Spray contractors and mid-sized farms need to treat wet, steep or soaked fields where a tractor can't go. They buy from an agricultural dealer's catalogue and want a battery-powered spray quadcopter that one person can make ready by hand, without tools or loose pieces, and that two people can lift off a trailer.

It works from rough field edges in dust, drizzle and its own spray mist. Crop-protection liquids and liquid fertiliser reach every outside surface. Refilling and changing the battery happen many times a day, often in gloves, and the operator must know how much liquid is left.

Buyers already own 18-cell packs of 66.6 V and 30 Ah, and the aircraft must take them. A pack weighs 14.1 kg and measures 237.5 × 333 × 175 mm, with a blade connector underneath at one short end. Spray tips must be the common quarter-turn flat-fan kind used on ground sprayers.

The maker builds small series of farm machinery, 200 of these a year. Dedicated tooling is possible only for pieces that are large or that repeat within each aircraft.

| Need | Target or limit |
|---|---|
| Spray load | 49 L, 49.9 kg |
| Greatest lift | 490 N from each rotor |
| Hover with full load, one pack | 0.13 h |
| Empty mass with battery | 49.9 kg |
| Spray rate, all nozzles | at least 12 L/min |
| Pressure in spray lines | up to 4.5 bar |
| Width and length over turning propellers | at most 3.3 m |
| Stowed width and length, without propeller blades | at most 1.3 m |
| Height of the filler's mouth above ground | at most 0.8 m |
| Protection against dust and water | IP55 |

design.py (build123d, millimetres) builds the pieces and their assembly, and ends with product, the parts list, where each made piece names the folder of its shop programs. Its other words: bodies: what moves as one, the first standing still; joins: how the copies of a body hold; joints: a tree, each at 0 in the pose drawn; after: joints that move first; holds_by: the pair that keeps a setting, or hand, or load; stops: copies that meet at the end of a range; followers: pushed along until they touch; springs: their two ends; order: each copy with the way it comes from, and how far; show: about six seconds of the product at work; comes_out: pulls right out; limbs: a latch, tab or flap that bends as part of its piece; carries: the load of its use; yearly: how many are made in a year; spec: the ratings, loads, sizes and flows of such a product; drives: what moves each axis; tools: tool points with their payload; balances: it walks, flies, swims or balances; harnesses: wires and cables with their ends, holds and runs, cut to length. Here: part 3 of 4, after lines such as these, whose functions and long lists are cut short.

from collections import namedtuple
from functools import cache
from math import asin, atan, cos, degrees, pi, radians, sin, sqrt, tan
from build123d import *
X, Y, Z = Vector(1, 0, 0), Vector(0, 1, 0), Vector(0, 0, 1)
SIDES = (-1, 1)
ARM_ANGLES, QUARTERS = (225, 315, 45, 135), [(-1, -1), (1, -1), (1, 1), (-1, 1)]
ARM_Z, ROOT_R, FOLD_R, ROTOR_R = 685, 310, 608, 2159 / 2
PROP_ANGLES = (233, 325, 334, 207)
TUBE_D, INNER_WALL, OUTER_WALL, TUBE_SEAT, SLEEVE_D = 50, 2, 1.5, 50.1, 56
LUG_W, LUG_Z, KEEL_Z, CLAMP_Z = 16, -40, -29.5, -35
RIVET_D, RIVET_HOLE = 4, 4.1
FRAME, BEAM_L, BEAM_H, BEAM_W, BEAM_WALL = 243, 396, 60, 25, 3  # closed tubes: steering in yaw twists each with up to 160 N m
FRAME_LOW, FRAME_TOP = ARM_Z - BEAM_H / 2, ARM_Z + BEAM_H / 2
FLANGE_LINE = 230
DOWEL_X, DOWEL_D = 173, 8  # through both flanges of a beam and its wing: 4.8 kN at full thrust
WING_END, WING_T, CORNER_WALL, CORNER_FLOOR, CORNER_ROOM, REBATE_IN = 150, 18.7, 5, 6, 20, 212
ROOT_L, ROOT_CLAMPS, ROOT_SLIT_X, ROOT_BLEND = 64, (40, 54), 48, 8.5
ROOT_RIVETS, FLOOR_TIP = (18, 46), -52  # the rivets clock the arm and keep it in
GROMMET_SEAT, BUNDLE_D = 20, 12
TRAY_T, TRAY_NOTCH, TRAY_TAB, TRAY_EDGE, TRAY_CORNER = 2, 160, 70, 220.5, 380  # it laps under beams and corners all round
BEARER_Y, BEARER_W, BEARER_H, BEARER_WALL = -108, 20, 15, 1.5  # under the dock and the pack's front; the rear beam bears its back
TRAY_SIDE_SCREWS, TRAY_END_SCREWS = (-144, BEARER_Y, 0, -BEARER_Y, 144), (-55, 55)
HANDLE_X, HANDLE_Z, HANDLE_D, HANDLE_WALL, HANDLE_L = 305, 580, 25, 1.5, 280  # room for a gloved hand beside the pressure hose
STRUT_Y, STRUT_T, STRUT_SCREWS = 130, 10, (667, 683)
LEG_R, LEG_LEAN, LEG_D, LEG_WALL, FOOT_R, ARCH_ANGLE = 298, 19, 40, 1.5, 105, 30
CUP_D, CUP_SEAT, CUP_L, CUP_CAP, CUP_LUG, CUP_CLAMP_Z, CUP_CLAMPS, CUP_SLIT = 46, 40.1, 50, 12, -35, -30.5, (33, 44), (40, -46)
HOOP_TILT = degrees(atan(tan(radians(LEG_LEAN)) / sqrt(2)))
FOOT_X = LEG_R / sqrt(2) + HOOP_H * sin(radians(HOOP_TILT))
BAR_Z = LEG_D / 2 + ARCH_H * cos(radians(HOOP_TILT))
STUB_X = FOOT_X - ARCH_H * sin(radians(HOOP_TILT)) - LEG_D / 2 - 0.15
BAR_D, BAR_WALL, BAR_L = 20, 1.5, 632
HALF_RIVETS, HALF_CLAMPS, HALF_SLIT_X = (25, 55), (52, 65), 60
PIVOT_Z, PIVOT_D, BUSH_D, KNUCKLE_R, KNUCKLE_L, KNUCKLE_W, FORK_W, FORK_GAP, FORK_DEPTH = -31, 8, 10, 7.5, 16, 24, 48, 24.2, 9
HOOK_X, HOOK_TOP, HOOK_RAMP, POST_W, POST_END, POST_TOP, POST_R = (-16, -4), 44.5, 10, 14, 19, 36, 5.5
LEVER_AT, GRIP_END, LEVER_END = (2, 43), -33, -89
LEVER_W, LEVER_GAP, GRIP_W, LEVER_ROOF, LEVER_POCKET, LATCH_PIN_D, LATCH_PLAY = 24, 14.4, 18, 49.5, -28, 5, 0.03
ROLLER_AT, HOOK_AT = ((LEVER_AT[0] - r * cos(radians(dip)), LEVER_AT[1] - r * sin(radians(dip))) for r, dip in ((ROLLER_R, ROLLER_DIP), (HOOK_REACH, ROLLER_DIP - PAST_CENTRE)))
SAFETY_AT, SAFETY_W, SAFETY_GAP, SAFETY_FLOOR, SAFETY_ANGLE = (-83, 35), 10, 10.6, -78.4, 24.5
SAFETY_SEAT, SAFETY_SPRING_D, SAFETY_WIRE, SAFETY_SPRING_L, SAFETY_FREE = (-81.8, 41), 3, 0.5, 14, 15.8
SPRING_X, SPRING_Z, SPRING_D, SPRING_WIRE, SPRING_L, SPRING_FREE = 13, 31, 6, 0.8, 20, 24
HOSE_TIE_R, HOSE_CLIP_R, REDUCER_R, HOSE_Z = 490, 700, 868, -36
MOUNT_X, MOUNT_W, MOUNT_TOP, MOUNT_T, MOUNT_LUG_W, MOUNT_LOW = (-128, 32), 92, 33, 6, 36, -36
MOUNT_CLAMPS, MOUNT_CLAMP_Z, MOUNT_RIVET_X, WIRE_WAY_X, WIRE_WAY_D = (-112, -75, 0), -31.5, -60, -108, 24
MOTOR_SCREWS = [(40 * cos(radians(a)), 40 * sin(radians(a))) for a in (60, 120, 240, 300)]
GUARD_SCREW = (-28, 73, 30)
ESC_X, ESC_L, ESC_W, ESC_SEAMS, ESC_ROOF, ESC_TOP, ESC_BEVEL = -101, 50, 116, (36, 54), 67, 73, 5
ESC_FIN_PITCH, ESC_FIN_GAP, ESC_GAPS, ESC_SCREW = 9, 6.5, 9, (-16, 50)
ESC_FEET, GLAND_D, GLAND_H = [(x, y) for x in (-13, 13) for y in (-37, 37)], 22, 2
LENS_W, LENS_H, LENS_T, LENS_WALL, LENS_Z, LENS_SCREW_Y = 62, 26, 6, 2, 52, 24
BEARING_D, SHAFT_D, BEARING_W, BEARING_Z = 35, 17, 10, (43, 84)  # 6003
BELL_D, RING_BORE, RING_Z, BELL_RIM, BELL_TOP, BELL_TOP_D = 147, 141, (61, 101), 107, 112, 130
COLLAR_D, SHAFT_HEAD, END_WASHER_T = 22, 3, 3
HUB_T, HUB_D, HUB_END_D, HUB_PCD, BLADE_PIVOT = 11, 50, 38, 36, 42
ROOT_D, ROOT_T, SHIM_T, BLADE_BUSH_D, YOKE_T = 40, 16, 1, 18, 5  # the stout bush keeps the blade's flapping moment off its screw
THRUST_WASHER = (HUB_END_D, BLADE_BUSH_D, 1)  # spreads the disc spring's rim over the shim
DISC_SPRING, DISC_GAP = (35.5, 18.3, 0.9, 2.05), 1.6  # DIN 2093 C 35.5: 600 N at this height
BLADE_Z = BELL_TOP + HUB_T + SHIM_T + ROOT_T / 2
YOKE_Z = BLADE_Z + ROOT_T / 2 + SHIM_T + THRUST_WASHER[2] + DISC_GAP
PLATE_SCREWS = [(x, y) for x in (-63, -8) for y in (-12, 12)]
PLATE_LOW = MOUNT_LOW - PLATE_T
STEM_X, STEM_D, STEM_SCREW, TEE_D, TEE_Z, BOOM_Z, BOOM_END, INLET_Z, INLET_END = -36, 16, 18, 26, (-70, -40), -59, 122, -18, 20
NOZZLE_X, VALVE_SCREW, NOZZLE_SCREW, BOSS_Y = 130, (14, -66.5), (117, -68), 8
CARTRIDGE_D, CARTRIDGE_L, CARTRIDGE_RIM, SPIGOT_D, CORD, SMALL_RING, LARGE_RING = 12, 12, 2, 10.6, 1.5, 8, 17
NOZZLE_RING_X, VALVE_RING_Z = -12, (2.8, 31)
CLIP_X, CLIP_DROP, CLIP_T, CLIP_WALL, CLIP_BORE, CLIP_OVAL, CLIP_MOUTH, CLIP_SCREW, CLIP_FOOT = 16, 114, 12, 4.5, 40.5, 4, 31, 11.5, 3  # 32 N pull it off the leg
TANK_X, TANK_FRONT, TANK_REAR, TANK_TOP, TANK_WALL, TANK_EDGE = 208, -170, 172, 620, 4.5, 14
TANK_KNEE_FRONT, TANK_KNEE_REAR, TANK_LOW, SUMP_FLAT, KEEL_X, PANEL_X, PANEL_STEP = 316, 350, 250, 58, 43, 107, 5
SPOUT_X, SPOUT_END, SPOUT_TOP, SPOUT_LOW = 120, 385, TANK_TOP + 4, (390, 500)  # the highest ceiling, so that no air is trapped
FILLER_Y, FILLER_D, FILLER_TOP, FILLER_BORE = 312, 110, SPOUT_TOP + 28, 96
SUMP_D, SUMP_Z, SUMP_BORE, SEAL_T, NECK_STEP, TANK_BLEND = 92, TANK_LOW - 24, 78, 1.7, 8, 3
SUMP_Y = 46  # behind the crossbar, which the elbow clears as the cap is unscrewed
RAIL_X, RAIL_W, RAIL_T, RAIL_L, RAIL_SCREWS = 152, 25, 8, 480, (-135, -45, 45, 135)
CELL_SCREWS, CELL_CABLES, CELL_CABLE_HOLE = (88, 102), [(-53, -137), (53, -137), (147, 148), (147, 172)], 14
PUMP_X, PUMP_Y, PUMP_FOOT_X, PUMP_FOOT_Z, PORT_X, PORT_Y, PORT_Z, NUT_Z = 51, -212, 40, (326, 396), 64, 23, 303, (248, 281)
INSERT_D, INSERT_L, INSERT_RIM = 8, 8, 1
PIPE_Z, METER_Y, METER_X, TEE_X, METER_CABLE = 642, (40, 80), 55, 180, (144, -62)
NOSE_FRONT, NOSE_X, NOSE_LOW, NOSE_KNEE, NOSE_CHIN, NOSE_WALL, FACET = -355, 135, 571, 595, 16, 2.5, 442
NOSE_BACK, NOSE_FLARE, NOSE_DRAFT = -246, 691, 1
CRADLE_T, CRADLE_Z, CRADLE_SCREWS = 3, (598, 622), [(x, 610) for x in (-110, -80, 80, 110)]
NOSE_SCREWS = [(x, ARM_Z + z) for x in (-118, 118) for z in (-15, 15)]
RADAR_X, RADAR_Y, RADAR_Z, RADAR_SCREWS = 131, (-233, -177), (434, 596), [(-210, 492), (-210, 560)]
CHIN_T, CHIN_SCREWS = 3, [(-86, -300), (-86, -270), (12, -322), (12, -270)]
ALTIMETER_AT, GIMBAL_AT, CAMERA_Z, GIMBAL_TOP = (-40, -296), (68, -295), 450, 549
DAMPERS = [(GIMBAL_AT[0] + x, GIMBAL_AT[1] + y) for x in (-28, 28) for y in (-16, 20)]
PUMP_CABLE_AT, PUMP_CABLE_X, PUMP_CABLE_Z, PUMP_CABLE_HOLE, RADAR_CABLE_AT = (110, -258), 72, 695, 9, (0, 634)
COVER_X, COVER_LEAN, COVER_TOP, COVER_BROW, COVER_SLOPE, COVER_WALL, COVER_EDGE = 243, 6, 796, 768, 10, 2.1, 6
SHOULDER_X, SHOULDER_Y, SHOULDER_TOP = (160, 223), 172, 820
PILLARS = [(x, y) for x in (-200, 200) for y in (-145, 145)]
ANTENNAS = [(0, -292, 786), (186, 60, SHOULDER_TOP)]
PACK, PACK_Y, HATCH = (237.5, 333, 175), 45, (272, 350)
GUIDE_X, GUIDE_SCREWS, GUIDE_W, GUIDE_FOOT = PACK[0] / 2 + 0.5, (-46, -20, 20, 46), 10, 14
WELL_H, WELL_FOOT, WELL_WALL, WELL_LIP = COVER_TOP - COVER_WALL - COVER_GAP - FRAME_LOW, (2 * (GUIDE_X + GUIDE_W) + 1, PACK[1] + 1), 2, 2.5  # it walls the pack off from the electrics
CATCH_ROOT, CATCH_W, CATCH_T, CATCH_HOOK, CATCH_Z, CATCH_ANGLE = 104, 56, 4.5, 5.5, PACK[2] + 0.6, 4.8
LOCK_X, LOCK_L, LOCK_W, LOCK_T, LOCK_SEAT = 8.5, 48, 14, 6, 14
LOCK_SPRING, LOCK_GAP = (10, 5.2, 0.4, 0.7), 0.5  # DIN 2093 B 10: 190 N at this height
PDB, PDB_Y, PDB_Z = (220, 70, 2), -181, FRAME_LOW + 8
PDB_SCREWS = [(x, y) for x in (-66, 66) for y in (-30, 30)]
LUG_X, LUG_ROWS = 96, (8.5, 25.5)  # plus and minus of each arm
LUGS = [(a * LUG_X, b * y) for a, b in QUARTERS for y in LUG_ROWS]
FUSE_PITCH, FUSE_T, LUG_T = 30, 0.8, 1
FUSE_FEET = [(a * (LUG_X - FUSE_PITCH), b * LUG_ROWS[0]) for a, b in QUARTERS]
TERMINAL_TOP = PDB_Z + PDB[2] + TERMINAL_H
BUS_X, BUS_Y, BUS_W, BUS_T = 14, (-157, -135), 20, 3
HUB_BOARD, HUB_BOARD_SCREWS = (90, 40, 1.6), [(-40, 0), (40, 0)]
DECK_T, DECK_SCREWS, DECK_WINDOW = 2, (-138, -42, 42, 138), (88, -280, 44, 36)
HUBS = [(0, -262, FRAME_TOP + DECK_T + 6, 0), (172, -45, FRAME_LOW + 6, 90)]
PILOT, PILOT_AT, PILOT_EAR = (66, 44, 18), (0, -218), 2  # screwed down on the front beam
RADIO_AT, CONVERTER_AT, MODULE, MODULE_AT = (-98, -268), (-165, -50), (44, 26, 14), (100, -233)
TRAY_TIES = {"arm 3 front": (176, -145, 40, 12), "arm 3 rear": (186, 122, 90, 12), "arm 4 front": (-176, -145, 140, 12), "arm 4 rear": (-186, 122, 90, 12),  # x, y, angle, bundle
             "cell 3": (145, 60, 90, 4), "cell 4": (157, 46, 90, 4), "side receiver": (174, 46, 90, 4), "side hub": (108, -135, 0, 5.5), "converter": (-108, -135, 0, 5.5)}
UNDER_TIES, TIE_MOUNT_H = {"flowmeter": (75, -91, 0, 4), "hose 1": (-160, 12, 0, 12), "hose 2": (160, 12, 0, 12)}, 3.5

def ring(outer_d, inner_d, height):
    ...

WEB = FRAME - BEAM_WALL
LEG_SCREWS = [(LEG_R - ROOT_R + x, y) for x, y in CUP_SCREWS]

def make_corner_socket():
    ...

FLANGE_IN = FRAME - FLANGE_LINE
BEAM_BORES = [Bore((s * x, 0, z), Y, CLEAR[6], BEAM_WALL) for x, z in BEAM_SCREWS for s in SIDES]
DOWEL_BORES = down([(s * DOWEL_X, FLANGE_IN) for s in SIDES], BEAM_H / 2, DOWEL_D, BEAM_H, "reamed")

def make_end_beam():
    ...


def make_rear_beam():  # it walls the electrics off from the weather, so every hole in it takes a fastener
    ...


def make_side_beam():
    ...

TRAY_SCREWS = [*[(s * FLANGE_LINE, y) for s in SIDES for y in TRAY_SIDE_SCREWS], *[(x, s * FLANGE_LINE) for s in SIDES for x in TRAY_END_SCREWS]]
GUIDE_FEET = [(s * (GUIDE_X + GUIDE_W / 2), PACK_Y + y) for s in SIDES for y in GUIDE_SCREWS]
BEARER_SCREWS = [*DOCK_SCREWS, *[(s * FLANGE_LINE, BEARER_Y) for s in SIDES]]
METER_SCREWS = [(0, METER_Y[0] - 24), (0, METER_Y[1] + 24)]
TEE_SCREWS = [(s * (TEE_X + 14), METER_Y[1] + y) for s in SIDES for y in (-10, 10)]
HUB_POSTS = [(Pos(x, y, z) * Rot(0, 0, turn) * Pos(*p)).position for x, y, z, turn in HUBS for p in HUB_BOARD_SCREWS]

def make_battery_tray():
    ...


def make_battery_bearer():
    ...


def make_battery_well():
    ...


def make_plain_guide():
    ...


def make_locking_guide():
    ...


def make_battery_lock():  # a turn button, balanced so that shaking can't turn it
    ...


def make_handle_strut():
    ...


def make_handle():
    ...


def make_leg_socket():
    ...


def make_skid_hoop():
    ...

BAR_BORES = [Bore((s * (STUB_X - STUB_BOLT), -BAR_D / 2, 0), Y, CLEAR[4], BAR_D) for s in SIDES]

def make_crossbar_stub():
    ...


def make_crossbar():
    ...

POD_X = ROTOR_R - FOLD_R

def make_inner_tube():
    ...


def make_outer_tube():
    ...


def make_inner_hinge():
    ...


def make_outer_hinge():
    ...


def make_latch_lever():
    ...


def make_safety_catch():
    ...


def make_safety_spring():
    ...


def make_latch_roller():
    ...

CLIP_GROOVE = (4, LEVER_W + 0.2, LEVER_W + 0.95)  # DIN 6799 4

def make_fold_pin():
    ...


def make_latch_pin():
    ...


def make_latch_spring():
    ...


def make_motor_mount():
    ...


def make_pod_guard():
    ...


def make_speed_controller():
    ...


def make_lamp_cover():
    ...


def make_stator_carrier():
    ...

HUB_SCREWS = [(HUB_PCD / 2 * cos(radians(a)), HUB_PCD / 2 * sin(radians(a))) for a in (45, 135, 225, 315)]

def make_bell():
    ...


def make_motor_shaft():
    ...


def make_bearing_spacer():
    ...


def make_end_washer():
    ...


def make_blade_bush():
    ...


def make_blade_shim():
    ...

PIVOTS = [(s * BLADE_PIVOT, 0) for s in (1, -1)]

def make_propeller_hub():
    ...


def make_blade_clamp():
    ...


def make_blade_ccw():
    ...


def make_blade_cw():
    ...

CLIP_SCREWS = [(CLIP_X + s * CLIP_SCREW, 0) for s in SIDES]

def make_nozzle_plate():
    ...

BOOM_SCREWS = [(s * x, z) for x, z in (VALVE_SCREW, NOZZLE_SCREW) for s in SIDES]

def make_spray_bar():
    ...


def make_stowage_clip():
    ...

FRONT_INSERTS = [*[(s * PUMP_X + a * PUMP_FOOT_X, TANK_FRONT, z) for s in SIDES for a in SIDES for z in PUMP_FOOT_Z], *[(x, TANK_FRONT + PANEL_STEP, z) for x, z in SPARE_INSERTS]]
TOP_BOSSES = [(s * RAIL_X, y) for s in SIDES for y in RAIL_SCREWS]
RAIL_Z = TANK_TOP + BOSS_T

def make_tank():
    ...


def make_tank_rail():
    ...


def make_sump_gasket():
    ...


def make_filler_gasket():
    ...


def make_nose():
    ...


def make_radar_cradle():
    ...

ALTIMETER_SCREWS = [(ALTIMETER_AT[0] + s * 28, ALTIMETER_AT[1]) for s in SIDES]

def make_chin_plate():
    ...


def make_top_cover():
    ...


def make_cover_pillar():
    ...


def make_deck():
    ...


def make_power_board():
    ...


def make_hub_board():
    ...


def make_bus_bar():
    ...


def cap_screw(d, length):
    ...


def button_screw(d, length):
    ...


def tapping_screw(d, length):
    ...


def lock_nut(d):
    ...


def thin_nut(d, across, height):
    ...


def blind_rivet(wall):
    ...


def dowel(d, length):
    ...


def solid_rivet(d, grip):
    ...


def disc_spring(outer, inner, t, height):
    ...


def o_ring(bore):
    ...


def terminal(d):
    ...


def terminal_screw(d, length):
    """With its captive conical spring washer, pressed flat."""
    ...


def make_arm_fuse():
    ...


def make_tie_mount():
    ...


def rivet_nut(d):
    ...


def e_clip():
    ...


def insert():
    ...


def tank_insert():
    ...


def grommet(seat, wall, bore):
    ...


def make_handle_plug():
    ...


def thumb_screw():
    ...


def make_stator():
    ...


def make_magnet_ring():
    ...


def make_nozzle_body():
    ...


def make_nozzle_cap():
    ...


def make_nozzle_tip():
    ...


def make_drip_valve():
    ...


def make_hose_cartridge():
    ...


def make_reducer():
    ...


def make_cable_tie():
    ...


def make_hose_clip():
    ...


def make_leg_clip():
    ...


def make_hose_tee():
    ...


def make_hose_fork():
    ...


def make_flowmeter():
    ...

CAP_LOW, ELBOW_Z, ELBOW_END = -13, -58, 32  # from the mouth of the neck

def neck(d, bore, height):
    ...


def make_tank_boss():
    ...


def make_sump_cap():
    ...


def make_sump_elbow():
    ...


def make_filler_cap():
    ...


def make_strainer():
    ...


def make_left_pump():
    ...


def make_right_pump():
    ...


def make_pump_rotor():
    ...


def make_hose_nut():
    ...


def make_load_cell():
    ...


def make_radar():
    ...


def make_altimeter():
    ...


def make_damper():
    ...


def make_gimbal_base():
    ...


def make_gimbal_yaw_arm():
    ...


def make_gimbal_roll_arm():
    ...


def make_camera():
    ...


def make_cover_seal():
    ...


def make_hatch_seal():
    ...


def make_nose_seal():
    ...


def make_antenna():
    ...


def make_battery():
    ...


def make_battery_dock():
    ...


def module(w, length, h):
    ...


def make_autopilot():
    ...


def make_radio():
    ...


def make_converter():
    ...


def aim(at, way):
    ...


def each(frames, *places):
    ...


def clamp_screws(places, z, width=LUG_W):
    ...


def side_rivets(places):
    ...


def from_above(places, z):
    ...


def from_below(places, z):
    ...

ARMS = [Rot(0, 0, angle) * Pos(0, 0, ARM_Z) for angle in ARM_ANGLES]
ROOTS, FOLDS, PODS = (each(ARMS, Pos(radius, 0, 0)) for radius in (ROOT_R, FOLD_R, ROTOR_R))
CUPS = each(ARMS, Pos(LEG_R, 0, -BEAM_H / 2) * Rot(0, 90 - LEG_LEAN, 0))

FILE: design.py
CASES = each(PODS, Pos(ESC_X, 0, 0))
PROPS = [pod * Rot(0, 0, prop - arm) for pod, prop, arm in zip(PODS, PROP_ANGLES, ARM_ANGLES)]
BLADE_ROOTS = each(PROPS, *[Rot(0, 0, angle) * Pos(BLADE_PIVOT, 0, BLADE_Z) for angle in (0, 180)])
STEMS = [Pos((pod * Pos(STEM_X, 0, PLATE_LOW)).position) for pod in PODS]
BOOMS = [stem * Rot(0, 0, 0 if stem.position.X < 0 else 180) for stem in STEMS]  # inlets toward the middle
NOZZLES = each(STEMS, *[Rot(0, 0, angle) * Pos(NOZZLE_X, 0, BOOM_Z) for angle in (180, 0)])
INLETS = each(BOOMS, aim((INLET_END, 0, INLET_Z), X))
HOSE_SIDES = [arm * Rot(45 * (-1) ** k, 0, 0) for k, arm in enumerate(ARMS)]  # ahead of the front arms, behind the rear ones
REDUCERS = each(HOSE_SIDES, aim((REDUCER_R, 0, HOSE_Z), X))
BEAMS = [Rot(0, 0, angle) * Pos(0, -FRAME, ARM_Z) for angle in (0, 180, 270, 90)]  # front, rear, left, right
HALVES = [Rot(0, 0, 180), Rot(0, 0, 0)]  # left, right
GUIDES = [Pos(0, PACK_Y, FRAME_LOW) * half * Pos(GUIDE_X, 0, 0) for half in HALVES]
PUMPS = [Pos(s * PUMP_X, PUMP_Y, 0) for s in SIDES]
PUMP_HEADS = [PUMPS[0], PUMPS[1] * Rot(0, 0, 180)]
FORK = Location(Plane((-100, -70, 224), x_dir=(0.96, -0.28, 0), z_dir=(-0.28, -0.96, 0)))
NOSE_INLET = Pos(PUMP_CABLE_X, NOSE_BACK - (FRAME_TOP - PUMP_CABLE_Z) * tan(radians(NOSE_DRAFT)), PUMP_CABLE_Z) * Rot(90 - NOSE_DRAFT, 0, 0)  # of the pumps' cable
GIMBAL = Pos(*GIMBAL_AT, CAMERA_Z)
SUMP = Pos(0, SUMP_Y, SUMP_Z)
LOCK = GUIDES[0] * Pos(LOCK_X, 0, CATCH_Z)
TERMINALS = Pos(0, PDB_Y, TERMINAL_TOP)
CELLS = [Pos(0, s * FLANGE_LINE, 0) * half for s in SIDES for half in HALVES]
TRAY_LOW, DECK_TOP, CHIN_LOW = FRAME_LOW - TRAY_T, FRAME_TOP + DECK_T, NOSE_LOW - CHIN_T
BEAM_NUTS = [(k, aim((x, FLANGE_IN, -s * BEAM_H / 2), Z * s))  # beam, place in its lower (1) or upper (-1) wall
             for k, s, screws in ((0, -1, DECK_SCREWS), (0, 1, TRAY_END_SCREWS), (1, 1, TRAY_END_SCREWS), (2, 1, TRAY_SIDE_SCREWS), (3, 1, TRAY_SIDE_SCREWS)) for x in screws]
PDB_POSTS = [(x, PDB_Y + y) for x, y in PDB_SCREWS]
TIE_MOUNTS = {**{name: Pos(x, y, FRAME_LOW) * Rot(0, 0, angle) for name, (x, y, angle, _) in TRAY_TIES.items()},
              **{name: Pos(x, y, TRAY_LOW) * Rot(180, 0, angle) for name, (x, y, angle, _) in UNDER_TIES.items()}}

AT = {
    "Corner socket": ROOTS,
    "End beam": BEAMS[:1],
    "Rear beam": BEAMS[1:2],
    "Side beam": BEAMS[2:],
    "Beam screw": each(BEAMS, *[aim(b.at, -Y) for b in BEAM_BORES]),
    "Beam dowel": each(BEAMS, *[aim(b.at, -Z) for b in DOWEL_BORES]),
    "Beam nut": [BEAMS[k] * place for k, place in BEAM_NUTS],
    "Root grommet": each(ROOTS, aim((0, 0, 0), -X)),
    "Root screw": each(ROOTS, *clamp_screws(ROOT_CLAMPS, CLAMP_Z)),
    "Root rivet": each(ROOTS, *from_above([(x, 0) for x in ROOT_RIVETS], SLEEVE_D / 2)),
    "Handle strut": each(HALVES, *[Pos(HANDLE_X, s * STRUT_Y + STRUT_T / 2, HANDLE_Z) * Rot(90, 0, 0) for s in SIDES]),
    "Handle": each(HALVES, Pos(HANDLE_X, 0, HANDLE_Z) * Rot(0, 0, 90)),
    "Handle plug": each(HALVES, *[aim((HANDLE_X, s * HANDLE_L / 2, HANDLE_Z), Y * s) for s in SIDES]),
    "Strut screw": each(HALVES, *[aim((WEB, s * STRUT_Y, z), -X) for s in SIDES for z in STRUT_SCREWS]),
    "Leg socket": CUPS,
    "Leg clamp screw": each(CUPS, *clamp_screws(CUP_CLAMPS, CUP_CLAMP_Z)),
    "Leg screw": each(ROOTS, *from_above(LEG_SCREWS, CORNER_FLOOR - BEAM_H / 2)),
    "Skid hoop": each(HALVES, Pos(FOOT_X, 0, LEG_D / 2) * Rot(0, 0, 90) * Rot(-HOOP_TILT, 0, 0)),
    "Leg clip": [CUPS[0] * Pos(112, 0, 0) * Rot(-135, 0, 0)],
    "Crossbar stub": each(HALVES, Pos(STUB_X, 0, BAR_Z) * Rot(0, -90, 0)),
    "Crossbar": [Pos(0, 0, BAR_Z)],
    "Crossbar screw": [aim(Vector(b.at) + Z * BAR_Z, -Y) for b in BAR_BORES],
    "Crossbar nut": [aim(Vector(b.at) + (0, BAR_D, BAR_Z), Y) for b in BAR_BORES],
    "Inner tube": FOLDS,
    "Inner hinge": FOLDS,
    "Inner clamp screw": each(FOLDS, *clamp_screws([-x for x in HALF_CLAMPS], CLAMP_Z)),
    "Inner rivet": each(FOLDS, *side_rivets([-x for x in HALF_RIVETS])),
    "Fold bush": each(FOLDS, *[aim((0, 0, PIVOT_Z), Y * s) for s in SIDES]),
    "Fold pin": each(FOLDS, aim((0, FORK_W / 2, PIVOT_Z), -Y)),
    "Fold pin screw": each(FOLDS, aim((0, -FORK_W / 2 - 0.2, PIVOT_Z), -Y)),
    "Outer hinge": FOLDS,
    "Outer tube": FOLDS,
    "Outer clamp screw": each(FOLDS, *clamp_screws(HALF_CLAMPS, CLAMP_Z)),
    "Outer rivet": each(FOLDS, *side_rivets([*HALF_RIVETS, POD_X + MOUNT_RIVET_X])),
    "Latch lever": FOLDS,
    "Latch pin": each(FOLDS, *[aim((x, LEVER_W / 2, z), -Y) for x, z in (LEVER_AT, ROLLER_AT)]),
    "Latch clip": each(FOLDS, *[Location(Plane((x, LEVER_W / 2 - CLIP_GROOVE[1], z), x_dir=Z, z_dir=-Y)) for x, z in (LEVER_AT, ROLLER_AT)]),
    "Latch spring": each(FOLDS, Pos(SPRING_X, 0, SPRING_Z)),
    "Latch roller": each(FOLDS, aim((ROLLER_AT[0], -POST_W / 2, ROLLER_AT[1]), Y)),
    "Safety catch": each(FOLDS, Pos(SAFETY_AT[0], 0, SAFETY_AT[1])),
    "Safety spring": each(FOLDS, aim((SAFETY_SEAT[0], 0, SAFETY_SEAT[1]), X)),
    "Safety rivet": each(FOLDS, aim((SAFETY_AT[0], GRIP_W / 2, SAFETY_AT[1]), Y)),
    "Hose clip": each(ARMS, Pos(HOSE_CLIP_R, 0, 0)),
    "Hose clip rivet": each(ARMS, aim((HOSE_CLIP_R, 0, -SLEEVE_D / 2), -Z)),
    "Reducer": REDUCERS,
    "Reducer collar": REDUCERS,
    "Reducer small collar": each(REDUCERS, Pos(0, 0, 54)),
    "Cable tie": each(HOSE_SIDES, Pos(REDUCER_R + 21, 0, 0)),
    "Motor mount": PODS,
    "Mount clamp screw": each(PODS, *clamp_screws(MOUNT_CLAMPS, MOUNT_CLAMP_Z, MOUNT_LUG_W)),
    "Wire bush": each(PODS, Pos(WIRE_WAY_X, 0, MOUNT_TOP - 13.5)),
    "Pod guard": PODS,

    "Guard screw": each(PODS, *[aim((GUARD_SCREW[0], s * GUARD_SCREW[1], GUARD_SCREW[2]), Y * s) for s in SIDES]),
    "Speed controller": CASES,
    "Controller foot screw": each(CASES, *from_below(ESC_FEET, MOUNT_TOP - MOUNT_T)),
    "Controller screw": each(CASES, *[aim((ESC_SCREW[0], s * ESC_W / 2, ESC_SCREW[1]), Y * s) for s in SIDES]),
    "Lamp cover": each(CASES, Location(Plane((-ESC_L / 2, 0, LENS_Z), x_dir=Y, z_dir=-X))),
    "Lamp screw": each(CASES, *[aim((-ESC_L / 2 - LENS_T, s * LENS_SCREW_Y, LENS_Z), -X) for s in SIDES]),
    "Stator carrier": PODS,
    "Motor screw": each(PODS, *from_below(MOTOR_SCREWS, MOUNT_TOP - MOUNT_T)),
    "Stator": PODS,
    "Bearing outer": each(PODS, *[Pos(0, 0, z) for z in BEARING_Z]),
    "Bearing inner": each(PROPS, *[Pos(0, 0, z) for z in BEARING_Z]),
    "Bearing spacer": each(PROPS, Pos(0, 0, BEARING_Z[0] + BEARING_W)),
    "Motor shaft": PROPS,
    "End washer": each(PROPS, Pos(0, 0, BEARING_Z[0] - END_WASHER_T)),
    "End screw": each(PROPS, aim((0, 0, BEARING_Z[0] - END_WASHER_T), -Z)),
    "Bell": PROPS,
    "Magnet ring": PROPS,
    "Propeller hub": each(PROPS, Pos(0, 0, BELL_TOP)),
    "Hub screw": each(PROPS, *from_above(HUB_SCREWS, BELL_TOP + HUB_T)),
    "Blade bush": each(BLADE_ROOTS, Pos(0, 0, -ROOT_T / 2 - SHIM_T)),
    "Blade shim": each(BLADE_ROOTS, Pos(0, 0, -ROOT_T / 2 - SHIM_T), Pos(0, 0, ROOT_T / 2)),
    "Thrust washer": each(BLADE_ROOTS, Pos(0, 0, ROOT_T / 2 + SHIM_T)),
    "Disc spring": each(BLADE_ROOTS, Pos(0, 0, YOKE_Z - BLADE_Z - (DISC_GAP + DISC_SPRING[3]) / 2)),
    "Blade CCW": [*BLADE_ROOTS[0:2], *BLADE_ROOTS[4:6]],
    "Blade CW": [*BLADE_ROOTS[2:4], *BLADE_ROOTS[6:8]],
    "Blade clamp": each(PROPS, Pos(0, 0, YOKE_Z)),
    "Blade screw": each(PROPS, *from_above(PIVOTS, YOKE_Z + YOKE_T)),
    "Nozzle plate": each(PODS, Pos(0, 0, PLATE_LOW)),
    "Nozzle plate screw": each(PODS, *from_below(PLATE_SCREWS, PLATE_LOW)),
    "Stowage clip": each(PODS, Pos(CLIP_X, 0, PLATE_LOW)),
    "Clip screw": each(PODS, *from_below(CLIP_SCREWS, PLATE_LOW - CLIP_FOOT)),
    "Spray bar": BOOMS,
    "Spray bar screw": each(STEMS, *from_below([(0, s * STEM_SCREW) for s in SIDES], -3)),
    "Drip valve": each(STEMS, Pos(0, 0, TEE_Z[0])),
    "Valve seal": each(STEMS, Pos(0, 0, TEE_Z[0] + VALVE_RING_Z[0])),
    "Valve inlet seal": each(STEMS, Pos(0, 0, TEE_Z[0] + VALVE_RING_Z[1])),
    "Hose cartridge": INLETS,
    "Nozzle body": NOZZLES,
    "Nozzle seal": each(NOZZLES, aim((NOZZLE_RING_X, 0, 0), X)),
    "Nozzle cap": each(NOZZLES, Pos(0, 0, -4)),
    "Nozzle tip": each(NOZZLES, Pos(0, 0, -4)),
    "Nozzle screw": each(STEMS, *[aim((x, -BOSS_Y - 3, z), -Y) for x, z in BOOM_SCREWS]),
    "Battery tray": [Pos(0, 0, TRAY_LOW)],
    "Battery bearer": [Pos(0, 0, TRAY_LOW)],
    "Bearer screw": from_below(BEARER_SCREWS, TRAY_LOW - BEARER_WALL),
    "Tray screw": from_below([p for p in TRAY_SCREWS if p not in BEARER_SCREWS], TRAY_LOW),
    "Short tray screw": from_below(PILLARS, TRAY_LOW),
    "Battery well": [Pos(0, PACK_Y, FRAME_LOW)],
    "Plain guide": GUIDES[:1],
    "Locking guide": GUIDES[1:],
    "Guide screw": from_below(GUIDE_FEET, TRAY_LOW),
    "Tie mount": list(TIE_MOUNTS.values()),
    "Battery lock": [LOCK],
    "Lock spring": [LOCK * Pos(0, 0, LOCK_T + (LOCK_GAP - LOCK_SPRING[3]) / 2)],
    "Lock screw": [LOCK * Pos(0, 0, LOCK_T + LOCK_GAP)],
    "Lock nut": [LOCK * aim((0, 0, -LOCK_SEAT), -Z)],
    "Battery dock": [Pos(0, 0, FRAME_LOW)],
    "Battery": [Pos(0, PACK_Y, FRAME_LOW)],
    "Power board": [Pos(0, PDB_Y, PDB_Z)],
    "Lug terminal": each([TERMINALS], *from_above([*LUGS, *FUSE_FEET], 0)),
    "Main terminal": from_above([(s * BUS_X, BUS_Y[0]) for s in SIDES], TERMINAL_TOP),
    "Arm fuse": each([TERMINALS], *from_above([(a * (LUG_X - FUSE_PITCH / 2), b * LUG_ROWS[0]) for a, b in QUARTERS], 0)),
    "Fuse screw": each([TERMINALS], *from_above(FUSE_FEET, FUSE_T)),
    "Lug screw": [TERMINALS * Pos(x, y, LUG_T + FUSE_T * (abs(y) == LUG_ROWS[0])) for x, y in LUGS],
    "Long spacer": from_above(PDB_POSTS, FRAME_LOW),
    "Hub board": [Pos(x, y, z) * Rot(0, 0, turn) for x, y, z, turn in HUBS],
    "Short spacer": [Pos(p - Z * 6) for p in HUB_POSTS],
    "Board screw": [*[Pos(p + Z * HUB_BOARD[2]) for p in HUB_POSTS], *from_above(TEE_SCREWS, FRAME_LOW)],
    "Power board screw": from_above(PDB_POSTS, PDB_Z + PDB[2]),
    "Board nut": [*[aim(p - Z * 8, -Z) for p in HUB_POSTS], *from_below(PDB_POSTS, TRAY_LOW), *from_below(TEE_SCREWS, PIPE_Z + 3)],
    "Bus bar": [Pos(s * BUS_X, 0, TERMINAL_TOP) for s in SIDES],
    "Dock terminal screw": from_above([(s * BUS_X, BUS_Y[1]) for s in SIDES], TERMINAL_TOP + BUS_T),
    "Board terminal screw": from_above([(s * BUS_X, BUS_Y[0]) for s in SIDES], TERMINAL_TOP + BUS_T),
    "Converter": [Pos(*CONVERTER_AT, FRAME_LOW)],
    "Flowmeter": [Location()],
    "Flowmeter screw": from_above(METER_SCREWS, FRAME_LOW),
    "Hose tee": [Pos(0, METER_Y[1], PIPE_Z) * half * Pos(TEE_X, 0, 0) for half in HALVES],
    "Load cell": CELLS,
    "Load cell screw": each(CELLS, *from_below([(x, 0) for x in CELL_SCREWS], RAIL_Z + RAIL_T + 3)),
    "Load cell nut": each(CELLS, *from_above([(x, 0) for x in CELL_SCREWS], FRAME_LOW)),
    "Cell grommet": from_above([*CELL_CABLES, METER_CABLE], TRAY_LOW),
    "Tank": [Location()],
    "Filler neck": [Pos(0, FILLER_Y, SPOUT_TOP)],
    "Sump neck": [aim((0, SUMP_Y, TANK_LOW), -Z)],
    "Tank insert": [aim(at, -Y) for at in FRONT_INSERTS],
    "Tank boss": from_above(TOP_BOSSES, TANK_TOP),
    "Tank rail": [Pos(s * RAIL_X, 0, RAIL_Z) for s in SIDES],
    "Rail screw": from_above(TOP_BOSSES, RAIL_Z + RAIL_T),
    "Hanger screw": each(CELLS, aim((RAIL_X, 0, RAIL_Z), -Z)),
    "Strainer": [Pos(0, FILLER_Y, FILLER_TOP)],
    "Filler gasket": [Pos(0, FILLER_Y, FILLER_TOP)],
    "Filler cap": [Pos(0, FILLER_Y, FILLER_TOP)],
    "Sump gasket": [SUMP * Pos(0, 0, -2)],
    "Sump cap": [SUMP],
    "Sump nut": [SUMP * aim((0, 0, CAP_LOW), -Z)],
    "Sump elbow": [SUMP],
    "Left pump": PUMPS[:1],
    "Right pump": PUMPS[1:],
    "Pump rotor": PUMPS,
    "Hose nut": each(PUMP_HEADS, *[Pos(s * PORT_X, PORT_Y, 0) for s in SIDES]),
    "Pump screw": [aim((x, y - INSERT_RIM - 4, z), -Y) for x, y, z in FRONT_INSERTS[:8]],
    "Hose fork": [FORK],
    "Fork collar": each([FORK], *[Pos(s * 11, 0, -3) for s in SIDES]),
    "Nose": [Location()],
    "Nose seal": [Location()],
    "Nose screw": [aim((x, -WEB, z), Y) for x, z in (*NOSE_SCREWS, *CRADLE_SCREWS)],
    "Nose nut": [aim((x, NOSE_BACK - NOSE_WALL - (FRAME_TOP - z + 3.5) * tan(radians(NOSE_DRAFT)), z), -Y) for x, z in (*NOSE_SCREWS, *CRADLE_SCREWS)],
    "Nose insert": from_below(CHIN_SCREWS, NOSE_LOW),
    "Chin plate screw": from_below(CHIN_SCREWS, CHIN_LOW),
    "Radar cradle": [Location()],
    "Nose grommet": [Pos(*PUMP_CABLE_AT, NOSE_LOW), NOSE_INLET],
    "Radar grommet": [aim((RADAR_CABLE_AT[0], NOSE_BACK - 1.4, RADAR_CABLE_AT[1]), -Y)],
    "Chin grommet": [Pos(*GIMBAL_AT, CHIN_LOW)],
    "Beam grommet": [aim((PUMP_CABLE_X, -FRAME, PUMP_CABLE_Z), Y), aim((PUMP_CABLE_X, BEAM_W - FRAME, PUMP_CABLE_Z), -Y)],
    "Radar": [Location()],
    "Radar screw": [aim((s * (RADAR_X + CRADLE_T), y, z), X * s) for s in SIDES for y, z in RADAR_SCREWS],
    "Chin plate": [Pos(0, 0, CHIN_LOW)],
    "Altimeter": [Pos(*ALTIMETER_AT, CHIN_LOW)],
    "Damper": from_above(DAMPERS, GIMBAL_TOP),
    "Chin screw": [*from_above([*DAMPERS, *ALTIMETER_SCREWS], NOSE_LOW), *from_below(DAMPERS, GIMBAL_TOP - 3)],
    "Gimbal base": [GIMBAL],
    "Gimbal yaw arm": [GIMBAL],
    "Gimbal roll arm": [GIMBAL],
    "Camera": [GIMBAL],
    "Deck": [Pos(0, 0, FRAME_TOP)],
    "Deck screw": from_above([(x, -FLANGE_LINE) for x in DECK_SCREWS[::3]], DECK_TOP),
    "Autopilot": [Pos(*PILOT_AT, DECK_TOP)],
    "Autopilot screw": from_above([(x, -FLANGE_LINE) for x in DECK_SCREWS[1:3]], DECK_TOP + PILOT_EAR),
    "Power module": [Pos(*MODULE_AT, DECK_TOP)],
    "Radio": [Pos(*RADIO_AT, DECK_TOP)],
    "Cover pillar": from_above(PILLARS, FRAME_LOW),
    "Cover seal": [Location()],
    "Hatch seal": [Pos(0, PACK_Y, FRAME_LOW + WELL_H)],
    "Top cover": [Location()],
    "Thumb screw": from_above(PILLARS, SHOULDER_TOP),
    "Antenna": [Pos(at) for at in ANTENNAS],
    "Antenna nut": [aim(Vector(at) - Z * COVER_WALL, -Z) for at in ANTENNAS],
}

if __name__ == "__main__":
    assembly = Compound(children=[
        *[at * make_corner_socket() for at in AT["Corner socket"]],  # Corner socket
        *[at * make_end_beam() for at in AT["End beam"]],  # End beam
        *[at * make_rear_beam() for at in AT["Rear beam"]],  # Rear beam
        *[at * make_side_beam() for at in AT["Side beam"]],  # Side beam
        *[at * button_screw(6, 12) for at in AT["Beam screw"]],  # Beam screw
        *[at * dowel(DOWEL_D, BEAM_H) for at in AT["Beam dowel"]],  # Beam dowel
        *[at * rivet_nut(4) for at in AT["Beam nut"]],  # Beam nut
        *[at * grommet(GROMMET_SEAT, CORNER_WALL, BUNDLE_D) for at in AT["Root grommet"]],  # Root grommet
        *[at * cap_screw(4, 16) for at in AT["Root screw"]],  # Root screw
        *[at * blind_rivet(INNER_WALL) for at in AT["Root rivet"]],  # Root rivet
        *[at * make_handle_strut() for at in AT["Handle strut"]],  # Handle strut
        *[at * make_handle() for at in AT["Handle"]],  # Handle
        *[at * make_handle_plug() for at in AT["Handle plug"]],  # Handle plug
        *[at * button_screw(5, 12) for at in AT["Strut screw"]],  # Strut screw
        *[at * make_leg_socket() for at in AT["Leg socket"]],  # Leg socket
        *[at * cap_screw(4, 16) for at in AT["Leg clamp screw"]],  # Leg clamp screw
        *[at * cap_screw(6, 16) for at in AT["Leg screw"]],  # Leg screw
        *[at * make_skid_hoop() for at in AT["Skid hoop"]],  # Skid hoop
        *[at * make_leg_clip() for at in AT["Leg clip"]],  # Leg clip
        *[at * make_crossbar_stub() for at in AT["Crossbar stub"]],  # Crossbar stub
        *[at * make_crossbar() for at in AT["Crossbar"]],  # Crossbar
        *[at * button_screw(4, 25) for at in AT["Crossbar screw"]],  # Crossbar screw
        *[at * lock_nut(4) for at in AT["Crossbar nut"]],  # Crossbar nut
        *[at * make_inner_tube() for at in AT["Inner tube"]],  # Inner tube
        *[at * make_inner_hinge() for at in AT["Inner hinge"]],  # Inner hinge
        *[at * cap_screw(4, 16) for at in AT["Inner clamp screw"]],  # Inner clamp screw
        *[at * blind_rivet(INNER_WALL) for at in AT["Inner rivet"]],  # Inner rivet
        *[at * ring(BUSH_D + 0.04, PIVOT_D + 0.02, KNUCKLE_W / 2) for at in AT["Fold bush"]],  # Fold bush
        *[at * make_fold_pin() for at in AT["Fold pin"]],  # Fold pin
        *[at * button_screw(5, 10) for at in AT["Fold pin screw"]],  # Fold pin screw
        *[at * make_outer_hinge() for at in AT["Outer hinge"]],  # Outer hinge
        *[at * make_outer_tube() for at in AT["Outer tube"]],  # Outer tube
        *[at * cap_screw(4, 16) for at in AT["Outer clamp screw"]],  # Outer clamp screw
        *[at * blind_rivet(OUTER_WALL) for at in AT["Outer rivet"]],  # Outer rivet
        *[at * make_latch_lever() for at in AT["Latch lever"]],  # Latch lever
        *[at * make_latch_pin() for at in AT["Latch pin"]],  # Latch pin
        *[at * e_clip() for at in AT["Latch clip"]],  # Latch clip
        *[at * make_latch_spring() for at in AT["Latch spring"]],  # Latch spring
        *[at * make_latch_roller() for at in AT["Latch roller"]],  # Latch roller
        *[at * make_safety_catch() for at in AT["Safety catch"]],  # Safety catch
        *[at * make_safety_spring() for at in AT["Safety spring"]],  # Safety spring
        *[at * solid_rivet(RIVET_D, GRIP_W) for at in AT["Safety rivet"]],  # Safety rivet
        *[at * make_hose_clip() for at in AT["Hose clip"]],  # Hose clip
        *[at * blind_rivet(OUTER_WALL) for at in AT["Hose clip rivet"]],  # Hose clip rivet
        *[at * make_reducer() for at in AT["Reducer"]],  # Reducer
        *[at * ring(21, 12.3, 3) for at in AT["Reducer collar"]],  # Reducer collar
        *[at * ring(14, 8, 3) for at in AT["Reducer small collar"]],  # Reducer small collar
        *[at * make_cable_tie() for at in AT["Cable tie"]],  # Cable tie
        *[at * make_motor_mount() for at in AT["Motor mount"]],  # Motor mount
        *[at * cap_screw(4, 30) for at in AT["Mount clamp screw"]],  # Mount clamp screw
        *[at * ring(WIRE_WAY_D - 0.1, WIRE_WAY_D - 2, 11) for at in AT["Wire bush"]],  # Wire bush
        *[at * make_pod_guard() for at in AT["Pod guard"]],  # Pod guard
        *[at * button_screw(3, 35) for at in AT["Guard screw"]],  # Guard screw
        *[at * make_speed_controller() for at in AT["Speed controller"]],  # Speed controller
        *[at * button_screw(4, 12) for at in AT["Controller foot screw"]],  # Controller foot screw
        *[at * button_screw(3, 6) for at in AT["Controller screw"]],  # Controller screw
        *[at * make_lamp_cover() for at in AT["Lamp cover"]],  # Lamp cover
        *[at * button_screw(3, 10) for at in AT["Lamp screw"]],  # Lamp screw
        *[at * make_stator_carrier() for at in AT["Stator carrier"]],  # Stator carrier
        *[at * cap_screw(6, 16) for at in AT["Motor screw"]],  # Motor screw
        *[at * make_stator() for at in AT["Stator"]],  # Stator
        *[at * ring(BEARING_D, 23.2, BEARING_W) for at in AT["Bearing outer"]],  # Bearing outer
        *[at * ring(22.8, SHAFT_D, BEARING_W) for at in AT["Bearing inner"]],  # Bearing inner
        *[at * make_bearing_spacer() for at in AT["Bearing spacer"]],  # Bearing spacer
        *[at * make_motor_shaft() for at in AT["Motor shaft"]],  # Motor shaft
        *[at * make_end_washer() for at in AT["End washer"]],  # End washer
        *[at * button_screw(8, 16) for at in AT["End screw"]],  # End screw
        *[at * make_bell() for at in AT["Bell"]],  # Bell
        *[at * make_magnet_ring() for at in AT["Magnet ring"]],  # Magnet ring
        *[at * make_propeller_hub() for at in AT["Propeller hub"]],  # Propeller hub
        *[at * cap_screw(6, 25) for at in AT["Hub screw"]],  # Hub screw
        *[at * make_blade_bush() for at in AT["Blade bush"]],  # Blade bush
        *[at * make_blade_shim() for at in AT["Blade shim"]],  # Blade shim
        *[at * ring(*THRUST_WASHER) for at in AT["Thrust washer"]],  # Thrust washer
        *[at * disc_spring(*DISC_SPRING) for at in AT["Disc spring"]],  # Disc spring
        *[at * make_blade_ccw() for at in AT["Blade CCW"]],  # Blade CCW
        *[at * make_blade_cw() for at in AT["Blade CW"]],  # Blade CW
        *[at * make_blade_clamp() for at in AT["Blade clamp"]],  # Blade clamp
        *[at * cap_screw(8, 35) for at in AT["Blade screw"]],  # Blade screw
        *[at * make_nozzle_plate() for at in AT["Nozzle plate"]],  # Nozzle plate
        *[at * button_screw(4, 12) for at in AT["Nozzle plate screw"]],  # Nozzle plate screw
        *[at * make_stowage_clip() for at in AT["Stowage clip"]],  # Stowage clip
        *[at * button_screw(4, 8) for at in AT["Clip screw"]],  # Clip screw
        *[at * make_spray_bar() for at in AT["Spray bar"]],  # Spray bar
        *[at * button_screw(4, 8) for at in AT["Spray bar screw"]],  # Spray bar screw
        *[at * make_drip_valve() for at in AT["Drip valve"]],  # Drip valve
        *[at * o_ring(LARGE_RING) for at in AT["Valve seal"]],  # Valve seal
        *[at * o_ring(SMALL_RING) for at in AT["Valve inlet seal"]],  # Valve inlet seal
        *[at * make_hose_cartridge() for at in AT["Hose cartridge"]],  # Hose cartridge
        *[at * make_nozzle_body() for at in AT["Nozzle body"]],  # Nozzle body
        *[at * o_ring(SMALL_RING) for at in AT["Nozzle seal"]],  # Nozzle seal
        *[at * make_nozzle_cap() for at in AT["Nozzle cap"]],  # Nozzle cap
        *[at * make_nozzle_tip() for at in AT["Nozzle tip"]],  # Nozzle tip
        *[at * tapping_screw(2.9, 9.5) for at in AT["Nozzle screw"]],  # Nozzle screw
        *[at * make_battery_tray() for at in AT["Battery tray"]],  # Battery tray
        *[at * make_battery_bearer() for at in AT["Battery bearer"]],  # Battery bearer
        *[at * button_screw(4, 12) for at in AT["Bearer screw"]],  # Bearer screw
        *[at * button_screw(4, 12) for at in AT["Tray screw"]],  # Tray screw
        *[at * button_screw(4, 8) for at in AT["Short tray screw"]],  # Short tray screw
        *[at * make_battery_well() for at in AT["Battery well"]],  # Battery well
        *[at * make_plain_guide() for at in AT["Plain guide"]],  # Plain guide
        *[at * make_locking_guide() for at in AT["Locking guide"]],  # Locking guide
        *[at * tapping_screw(3.9, 13) for at in AT["Guide screw"]],  # Guide screw
        *[at * make_tie_mount() for at in AT["Tie mount"]],  # Tie mount
        *[at * make_battery_lock() for at in AT["Battery lock"]],  # Battery lock
        *[at * disc_spring(*LOCK_SPRING) for at in AT["Lock spring"]],  # Lock spring
        *[at * button_screw(5, 30) for at in AT["Lock screw"]],  # Lock screw
        *[at * lock_nut(5) for at in AT["Lock nut"]],  # Lock nut
        *[at * make_battery_dock() for at in AT["Battery dock"]],  # Battery dock
        *[at * make_battery() for at in AT["Battery"]],  # Battery
        *[at * make_power_board() for at in AT["Power board"]],  # Power board
        *[at * terminal(5) for at in AT["Lug terminal"]],  # Lug terminal
        *[at * terminal(6) for at in AT["Main terminal"]],  # Main terminal
        *[at * make_arm_fuse() for at in AT["Arm fuse"]],  # Arm fuse
        *[at * terminal_screw(5, 8) for at in AT["Fuse screw"]],  # Fuse screw
        *[at * terminal_screw(5, 8) for at in AT["Lug screw"]],  # Lug screw
        *[at * ring(6, 3.2, PDB_Z - FRAME_LOW) for at in AT["Long spacer"]],  # Long spacer
        *[at * make_hub_board() for at in AT["Hub board"]],  # Hub board
        *[at * ring(6, 3.2, 6) for at in AT["Short spacer"]],  # Short spacer
        *[at * button_screw(3, 16) for at in AT["Board screw"]],  # Board screw
        *[at * cap_screw(3, 20) for at in AT["Power board screw"]],  # Power board screw
        *[at * lock_nut(3) for at in AT["Board nut"]],  # Board nut
        *[at * make_bus_bar() for at in AT["Bus bar"]],  # Bus bar
        *[at * terminal_screw(6, 10) for at in AT["Dock terminal screw"]],  # Dock terminal screw
        *[at * terminal_screw(6, 10) for at in AT["Board terminal screw"]],  # Board terminal screw
        *[at * make_converter() for at in AT["Converter"]],  # Converter
        *[at * make_flowmeter() for at in AT["Flowmeter"]],  # Flowmeter
        *[at * button_screw(4, 8) for at in AT["Flowmeter screw"]],  # Flowmeter screw
        *[at * make_hose_tee() for at in AT["Hose tee"]],  # Hose tee
        *[at * make_load_cell() for at in AT["Load cell"]],  # Load cell
        *[at * cap_screw(5, 35) for at in AT["Load cell screw"]],  # Load cell screw
        *[at * rivet_nut(5) for at in AT["Load cell nut"]],  # Load cell nut
        *[at * grommet(CELL_CABLE_HOLE, TRAY_T, 4) for at in AT["Cell grommet"]],  # Cell grommet
        *[at * make_tank() for at in AT["Tank"]],  # Tank
        *[at * neck(FILLER_D, FILLER_BORE, FILLER_TOP - SPOUT_TOP) for at in AT["Filler neck"]],  # Filler neck
        *[at * neck(SUMP_D, SUMP_BORE, TANK_LOW - SUMP_Z) for at in AT["Sump neck"]],  # Sump neck
        *[at * tank_insert() for at in AT["Tank insert"]],  # Tank insert
        *[at * make_tank_boss() for at in AT["Tank boss"]],  # Tank boss
        *[at * make_tank_rail() for at in AT["Tank rail"]],  # Tank rail
        *[at * button_screw(5, 16) for at in AT["Rail screw"]],  # Rail screw
        *[at * cap_screw(6, 20) for at in AT["Hanger screw"]],  # Hanger screw
        *[at * make_strainer() for at in AT["Strainer"]],  # Strainer
        *[at * make_filler_gasket() for at in AT["Filler gasket"]],  # Filler gasket
        *[at * make_filler_cap() for at in AT["Filler cap"]],  # Filler cap
        *[at * make_sump_gasket() for at in AT["Sump gasket"]],  # Sump gasket
        *[at * make_sump_cap() for at in AT["Sump cap"]],  # Sump cap
        *[at * thin_nut(21, 36, 6) for at in AT["Sump nut"]],  # Sump nut
        *[at * make_sump_elbow() for at in AT["Sump elbow"]],  # Sump elbow
        *[at * make_left_pump() for at in AT["Left pump"]],  # Left pump
        *[at * make_right_pump() for at in AT["Right pump"]],  # Right pump
        *[at * make_pump_rotor() for at in AT["Pump rotor"]],  # Pump rotor
        *[at * make_hose_nut() for at in AT["Hose nut"]],  # Hose nut
        *[at * button_screw(5, 12) for at in AT["Pump screw"]],  # Pump screw
        *[at * make_hose_fork() for at in AT["Hose fork"]],  # Hose fork
        *[at * ring(21, 12.3, 3) for at in AT["Fork collar"]],  # Fork collar
        *[at * make_nose() for at in AT["Nose"]],  # Nose
        *[at * make_nose_seal() for at in AT["Nose seal"]],  # Nose seal
        *[at * button_screw(4, 16) for at in AT["Nose screw"]],  # Nose screw
        *[at * lock_nut(4) for at in AT["Nose nut"]],  # Nose nut
        *[at * insert() for at in AT["Nose insert"]],  # Nose insert
        *[at * button_screw(4, 8) for at in AT["Chin plate screw"]],  # Chin plate screw
        *[at * make_radar_cradle() for at in AT["Radar cradle"]],  # Radar cradle
        *[at * grommet(PUMP_CABLE_HOLE, NOSE_WALL, 5.2) for at in AT["Nose grommet"]],  # Nose grommet
        *[at * grommet(16, NOSE_WALL, 4) for at in AT["Radar grommet"]],  # Radar grommet
        *[at * grommet(18, CHIN_T + NOSE_WALL, 10) for at in AT["Chin grommet"]],  # Chin grommet
        *[at * grommet(PUMP_CABLE_HOLE, BEAM_WALL, 5.2) for at in AT["Beam grommet"]],  # Beam grommet
        *[at * make_radar() for at in AT["Radar"]],  # Radar
        *[at * button_screw(4, 12) for at in AT["Radar screw"]],  # Radar screw
        *[at * make_chin_plate() for at in AT["Chin plate"]],  # Chin plate
        *[at * make_altimeter() for at in AT["Altimeter"]],  # Altimeter
        *[at * make_damper() for at in AT["Damper"]],  # Damper
        *[at * button_screw(3, 8) for at in AT["Chin screw"]],  # Chin screw
        *[at * make_gimbal_base() for at in AT["Gimbal base"]],  # Gimbal base
        *[at * make_gimbal_yaw_arm() for at in AT["Gimbal yaw arm"]],  # Gimbal yaw arm
        *[at * make_gimbal_roll_arm() for at in AT["Gimbal roll arm"]],  # Gimbal roll arm
        *[at * make_camera() for at in AT["Camera"]],  # Camera
        *[at * make_deck() for at in AT["Deck"]],  # Deck
        *[at * button_screw(4, 12) for at in AT["Deck screw"]],  # Deck screw
        *[at * make_autopilot() for at in AT["Autopilot"]],  # Autopilot
        *[at * button_screw(4, 16) for at in AT["Autopilot screw"]],  # Autopilot screw
        *[at * module(*MODULE) for at in AT["Power module"]],  # Power module
        *[at * make_radio() for at in AT["Radio"]],  # Radio
        *[at * make_cover_pillar() for at in AT["Cover pillar"]],  # Cover pillar
        *[at * make_cover_seal() for at in AT["Cover seal"]],  # Cover seal
        *[at * make_hatch_seal() for at in AT["Hatch seal"]],  # Hatch seal
        *[at * make_top_cover() for at in AT["Top cover"]],  # Top cover
        *[at * thumb_screw() for at in AT["Thumb screw"]],  # Thumb screw
        *[at * make_antenna() for at in AT["Antenna"]],  # Antenna
        *[at * thin_nut(16, 24, 8) for at in AT["Antenna nut"]],  # Antenna nut
    ])


# Order of assembly

def every(*pieces):
    return [f"{piece}-{n + 1}" for piece in pieces for n in range(len(AT[piece]))]


def share(k, *pieces, of=4):
    """The copies that belong to arm k, or with of=2 to the left (0) or right (1) side."""
    return [name for piece in pieces for name in every(piece)[k * len(AT[piece]) // of:(k + 1) * len(AT[piece]) // of]]


def put(names, way=None, travel=40):
    names = [names] if isinstance(names, str) else names
    return {"put": names} if way is None else {"put": names, "from": list(way), "travel": travel}


def group(name, way, travel, *steps):
    return [{"group": name, "steps": list(steps)}, put(f"@{name}", way, travel)]


def spot(frame, *at):
    return list((frame * Pos(*at)).position)


def heading(frame, *way):
    return (frame * Pos(*way)).position - frame.position


def blades(k):
    return share(k // 2, "Blade CW" if k % 2 else "Blade CCW", of=2)


BEAM_COPIES = every("End beam", "Rear beam", "Side beam")


def motor_steps(k):
    n, bearings = k + 1, [list(pair) for pair in zip(share(k, "Bearing outer"), share(k, "Bearing inner"))]
    return [put(f"Stator carrier-{n}"), put(bearings[0], -Z), put(f"Bearing spacer-{n}", Z, 60), put(bearings[1], Z), put(f"Stator-{n}", Z),
            *group(f"bell {n}", Z, 70, put(f"Bell-{n}"), put(f"Motor shaft-{n}", Z, 90), put(f"Magnet ring-{n}", -Z, 70)),
            put(f"End washer-{n}", -Z), put(f"End screw-{n}", -Z)]


def spray_bar_steps(k):
    return [put(f"Spray bar-{k + 1}"), put(share(k, "Drip valve", "Valve seal", "Valve inlet seal"), -Z, 50), put(f"Hose cartridge-{k + 1}", heading(INLETS[k], 0, 0, 1)),
            *[put(share(2 * k + i, "Nozzle body", "Nozzle seal", "Nozzle cap", "Nozzle tip", of=8), X * s) for i, s in enumerate(SIDES)], put(share(k, "Nozzle screw"), -Y)]

def arm_steps(k):
    n, out, side = k + 1, heading(ARMS[k], 1, 0, 0), heading(ARMS[k], 0, 1, 0)
    pins, clips = share(k, "Latch pin"), share(k, "Latch clip")
    return [put(f"Outer tube-{n}"), put(f"Outer hinge-{n}", -out, 90), put(f"Motor mount-{n}", out, 180), put(share(k, "Outer clamp screw", "Mount clamp screw"), side),
            put(share(k, "Outer rivet")[:3], -side), put(share(k, "Outer rivet")[3:], side), put(f"Hose clip-{n}", -Z), put(f"Hose clip rivet-{n}", -Z), put(f"Wire bush-{n}", Z),
            *group(f"inner arm {n}", -out, 40, put(f"Inner hinge-{n}"), *[put(bush, side * s) for bush, s in zip(share(k, "Fold bush"), SIDES)], put(f"Inner tube-{n}", -out, 90),
                   put(share(k, "Inner clamp screw"), side), put(share(k, "Inner rivet")[:2], -side), put(share(k, "Inner rivet")[2:], side)),
            put(f"Fold pin-{n}", side, 70), put(f"Fold pin screw-{n}", -side), put(f"Latch spring-{n}", Z),
            *group(f"latch {n}", (Z - out * 0.4).normalized(), 40, put(f"Latch lever-{n}"), put(f"Latch roller-{n}", -Z), put(pins[1], side), put(clips[1], Z)), put(pins[0], side), put(clips[0], Z),
            put(f"Safety spring-{n}", -out), put(f"Safety catch-{n}", -out), put(f"Safety rivet-{n}", side),
            put(share(k, "Speed controller", "Controller screw", "Lamp cover", "Lamp screw"), Z), put(share(k, "Controller foot screw"), -Z, 90),
            *group(f"motor {n}", Z, 40, *motor_steps(k)), put(share(k, "Motor screw"), -Z, 90)]


def pod_steps(k):
    n, side, shims = k + 1, heading(ARMS[k], 0, 1, 0), share(k, "Blade shim")
    return [put(share(k, "Lug screw"), Z),
            put(f"Pod guard-{n}", -Z, 110), *[put(screw, side * s, 60) for screw, s in zip(share(k, "Guard screw"), SIDES)],
            put(f"Nozzle plate-{n}", -Z), put(share(k, "Nozzle plate screw"), -Z), put(f"Stowage clip-{n}", -Z), put(share(k, "Clip screw"), -Z, 160),
            *group(f"spray bar {n}", -Z, 160, *spray_bar_steps(k)), put(share(k, "Spray bar screw"), -Z, 30),
            put(share(k, "Reducer", "Reducer collar", "Reducer small collar"), -Z), {"put": [f"Cable tie-{n}"], "in_place": "tied"},
            put(f"Propeller hub-{n}", Z), put(share(k, "Hub screw"), Z),
            put(share(k, "Blade bush"), Z), put(shims[0::2], Z), put(blades(k), Z), put(shims[1::2], Z), put(share(k, "Thrust washer"), Z), put(share(k, "Disc spring"), Z),
            put(f"Blade clamp-{n}", Z), put(share(k, "Blade screw"), Z, 50)]


def end_steps(k):
    """An end beam with its two corners."""
    corners = every("Corner socket")[2 * k:2 * k + 2]
    return [put(BEAM_COPIES[k]), put([*every("Beam nut")[4 + 2 * k:6 + 2 * k], *share(k, "Load cell nut", of=2)], -Z),
            *[put(corner, heading(BEAMS[k], s, 0, 0), 80) for corner, s in zip(corners, SIDES)], put(share(k, "Beam dowel"), Z, 70), put(share(k, "Beam screw"), Y * SIDES[k])]


def side_steps(k):
    """A side beam with its handle."""
    s, ends = SIDES[k], [*zip(share(k, "Handle strut", of=2), SIDES), *zip(share(k, "Handle plug", of=2), SIDES)]
    return [put(f"Handle-{k + 1}"), *[put(name, Y * a * s) for name, a in ends], put(f"Side beam-{k + 1}", X * -s),
            put(every("Beam nut")[8 + 5 * k:13 + 5 * k], -Z, 20), put(share(k, "Strut screw", of=2), X * -s)]


def frame_steps():
    return [*end_steps(0), put(every("Beam nut")[:4], Z), *[step for k in range(2) for step in group(f"side {k + 1}", Y, 80, *side_steps(k))],
            *group("rear beam", Y, 80, *end_steps(1)), put(every("Beam dowel")[4:], Z, 70), *[put(share(2 + k, "Beam screw"), X * s, 20) for k, s in enumerate(SIDES)],
            *[put(f"Root grommet-{k + 1}", heading(ARMS[k], -1, 0, 0), 50) for k in range(4)], put("Beam grommet-1", -Y), put("Beam grommet-2", Y), put(every("Nose screw")[:4], Y, 50),
            put(every("Load cell"), -Z), put(every("Load cell screw"), -Z)]


def tray_steps():
    board_screws, board_nuts, mounts = every("Board screw"), every("Board nut"), every("Tie mount")
    return [*group("tray", -Z, 280, put("Battery tray-1"), put("Battery bearer-1", -Z), put([*every("Battery dock", "Cover pillar", "Converter"), *mounts[:len(TRAY_TIES)]], Z),
                   put([*every("Short tray screw", "Cell grommet"), *every("Bearer screw")[:2], *mounts[len(TRAY_TIES):]], -Z),
                   put([*every("Long spacer"), *every("Short spacer")[2:]], Z),
                   *group("power board", Z, 200, put("Power board-1"), put(every("Lug terminal", "Main terminal"), Z), put(every("Bus bar", "Arm fuse"), Z),
                          put(every("Board terminal screw", "Fuse screw"), Z)),
                   put("Hub board-2", Z, 200), put(every("Flowmeter", "Hose tee"), -Z), put([*board_screws[2:], *every("Power board screw", "Dock terminal screw", "Flowmeter screw")], Z), put(board_nuts[2:], -Z)),
            put([*every("Tray screw"), *every("Bearer screw")[2:]], -Z, 25), put("Battery well-1", Z, 200), put(every("Plain guide", "Locking guide"), Z, 200), put(every("Guide screw"), -Z)]


def tank_steps():
    return [*group("tank", -Z, 120, put("Tank-1"), put("Sump neck-1", -Z), put(every("Tank insert"), -Y), put(every("Tank boss", "Filler neck"), Z), put(every("Tank rail"), Z), put(every("Rail screw"), Z),
                   put("Sump gasket-1", -Z), put("Sump cap-1", -Z, 50), *group("outlet", -Z, 30, put("Sump elbow-1"), put("Sump nut-1", Z)),
                   put(["Left pump-1", "Pump rotor-1"], -Y, 120), {"put": ["Right pump-1", "Pump rotor-2"], "path": [[0, -3, 0], [140, 0, 0]]}, put(every("Pump screw"), -Y, 90), put(every("Hose nut"), -Z),
                   put("Strainer-1", Z, 90), put("Filler gasket-1", Z), put("Filler cap-1", Z)),
            put(every("Hanger screw"), -Z), put(every("Hose fork", "Fork collar"), -Z)]


def skid_steps(side, corners):
    return [put(f"Skid hoop-{side + 1}"), put(f"Crossbar stub-{side + 1}", X * -SIDES[side]),
            *[step for k in corners for step in (put(f"Leg socket-{k + 1}", heading(CUPS[k], -1, 0, 0), 60), put(share(k, "Leg clamp screw"), heading(CUPS[k], 0, 1, 0)))]]


def gear_steps():
    return [*group("landing gear", -Z, 560, *skid_steps(0, (0, 3)), put("Crossbar-1", X), *group("right skid", X, 40, *skid_steps(1, (1, 2))),
                   put(every("Crossbar screw"), -Y), put(every("Crossbar nut"), Y)), put(every("Leg screw"), Z, 80), put("Leg clip-1", heading(AT["Leg clip"][0], 0, 0, 1), 20)]


def nose_steps():
    screws, locks, chin = every("Nose screw"), every("Nose nut"), every("Chin screw")
    return [put("Nose seal-1", -Y),
            *group("nose", -Y, 150, put("Nose-1"), put([*every("Nose insert"), "Nose grommet-1"], -Z), put([*every("Radar cradle", "Radar grommet"), "Nose grommet-2"], Y),
                   put(screws[4:], Y), put(locks[4:], -Y, 20),
                   *group("chin", -Z, 160, put("Chin plate-1"), put(every("Altimeter", "Damper"), -Z), put(chin[:6], Z),
                          put(every("Gimbal base", "Gimbal yaw arm", "Gimbal roll arm", "Camera"), -Z), put(chin[6:], -Z, 20)), put(every("Chin plate screw"), -Z, 20), put("Chin grommet-1", Z)),
            put(locks[:4], -Y, 20),
            *group("deck", Z, 40, put("Deck-1"), put([*every("Short spacer")[:2], *every("Power module", "Radio")], Z), put("Hub board-1", Z), put(every("Board screw")[:2], Z),
                   put(every("Board nut")[:2], -Z)), put("Autopilot-1", Z), put(every("Deck screw", "Autopilot screw"), Z)]
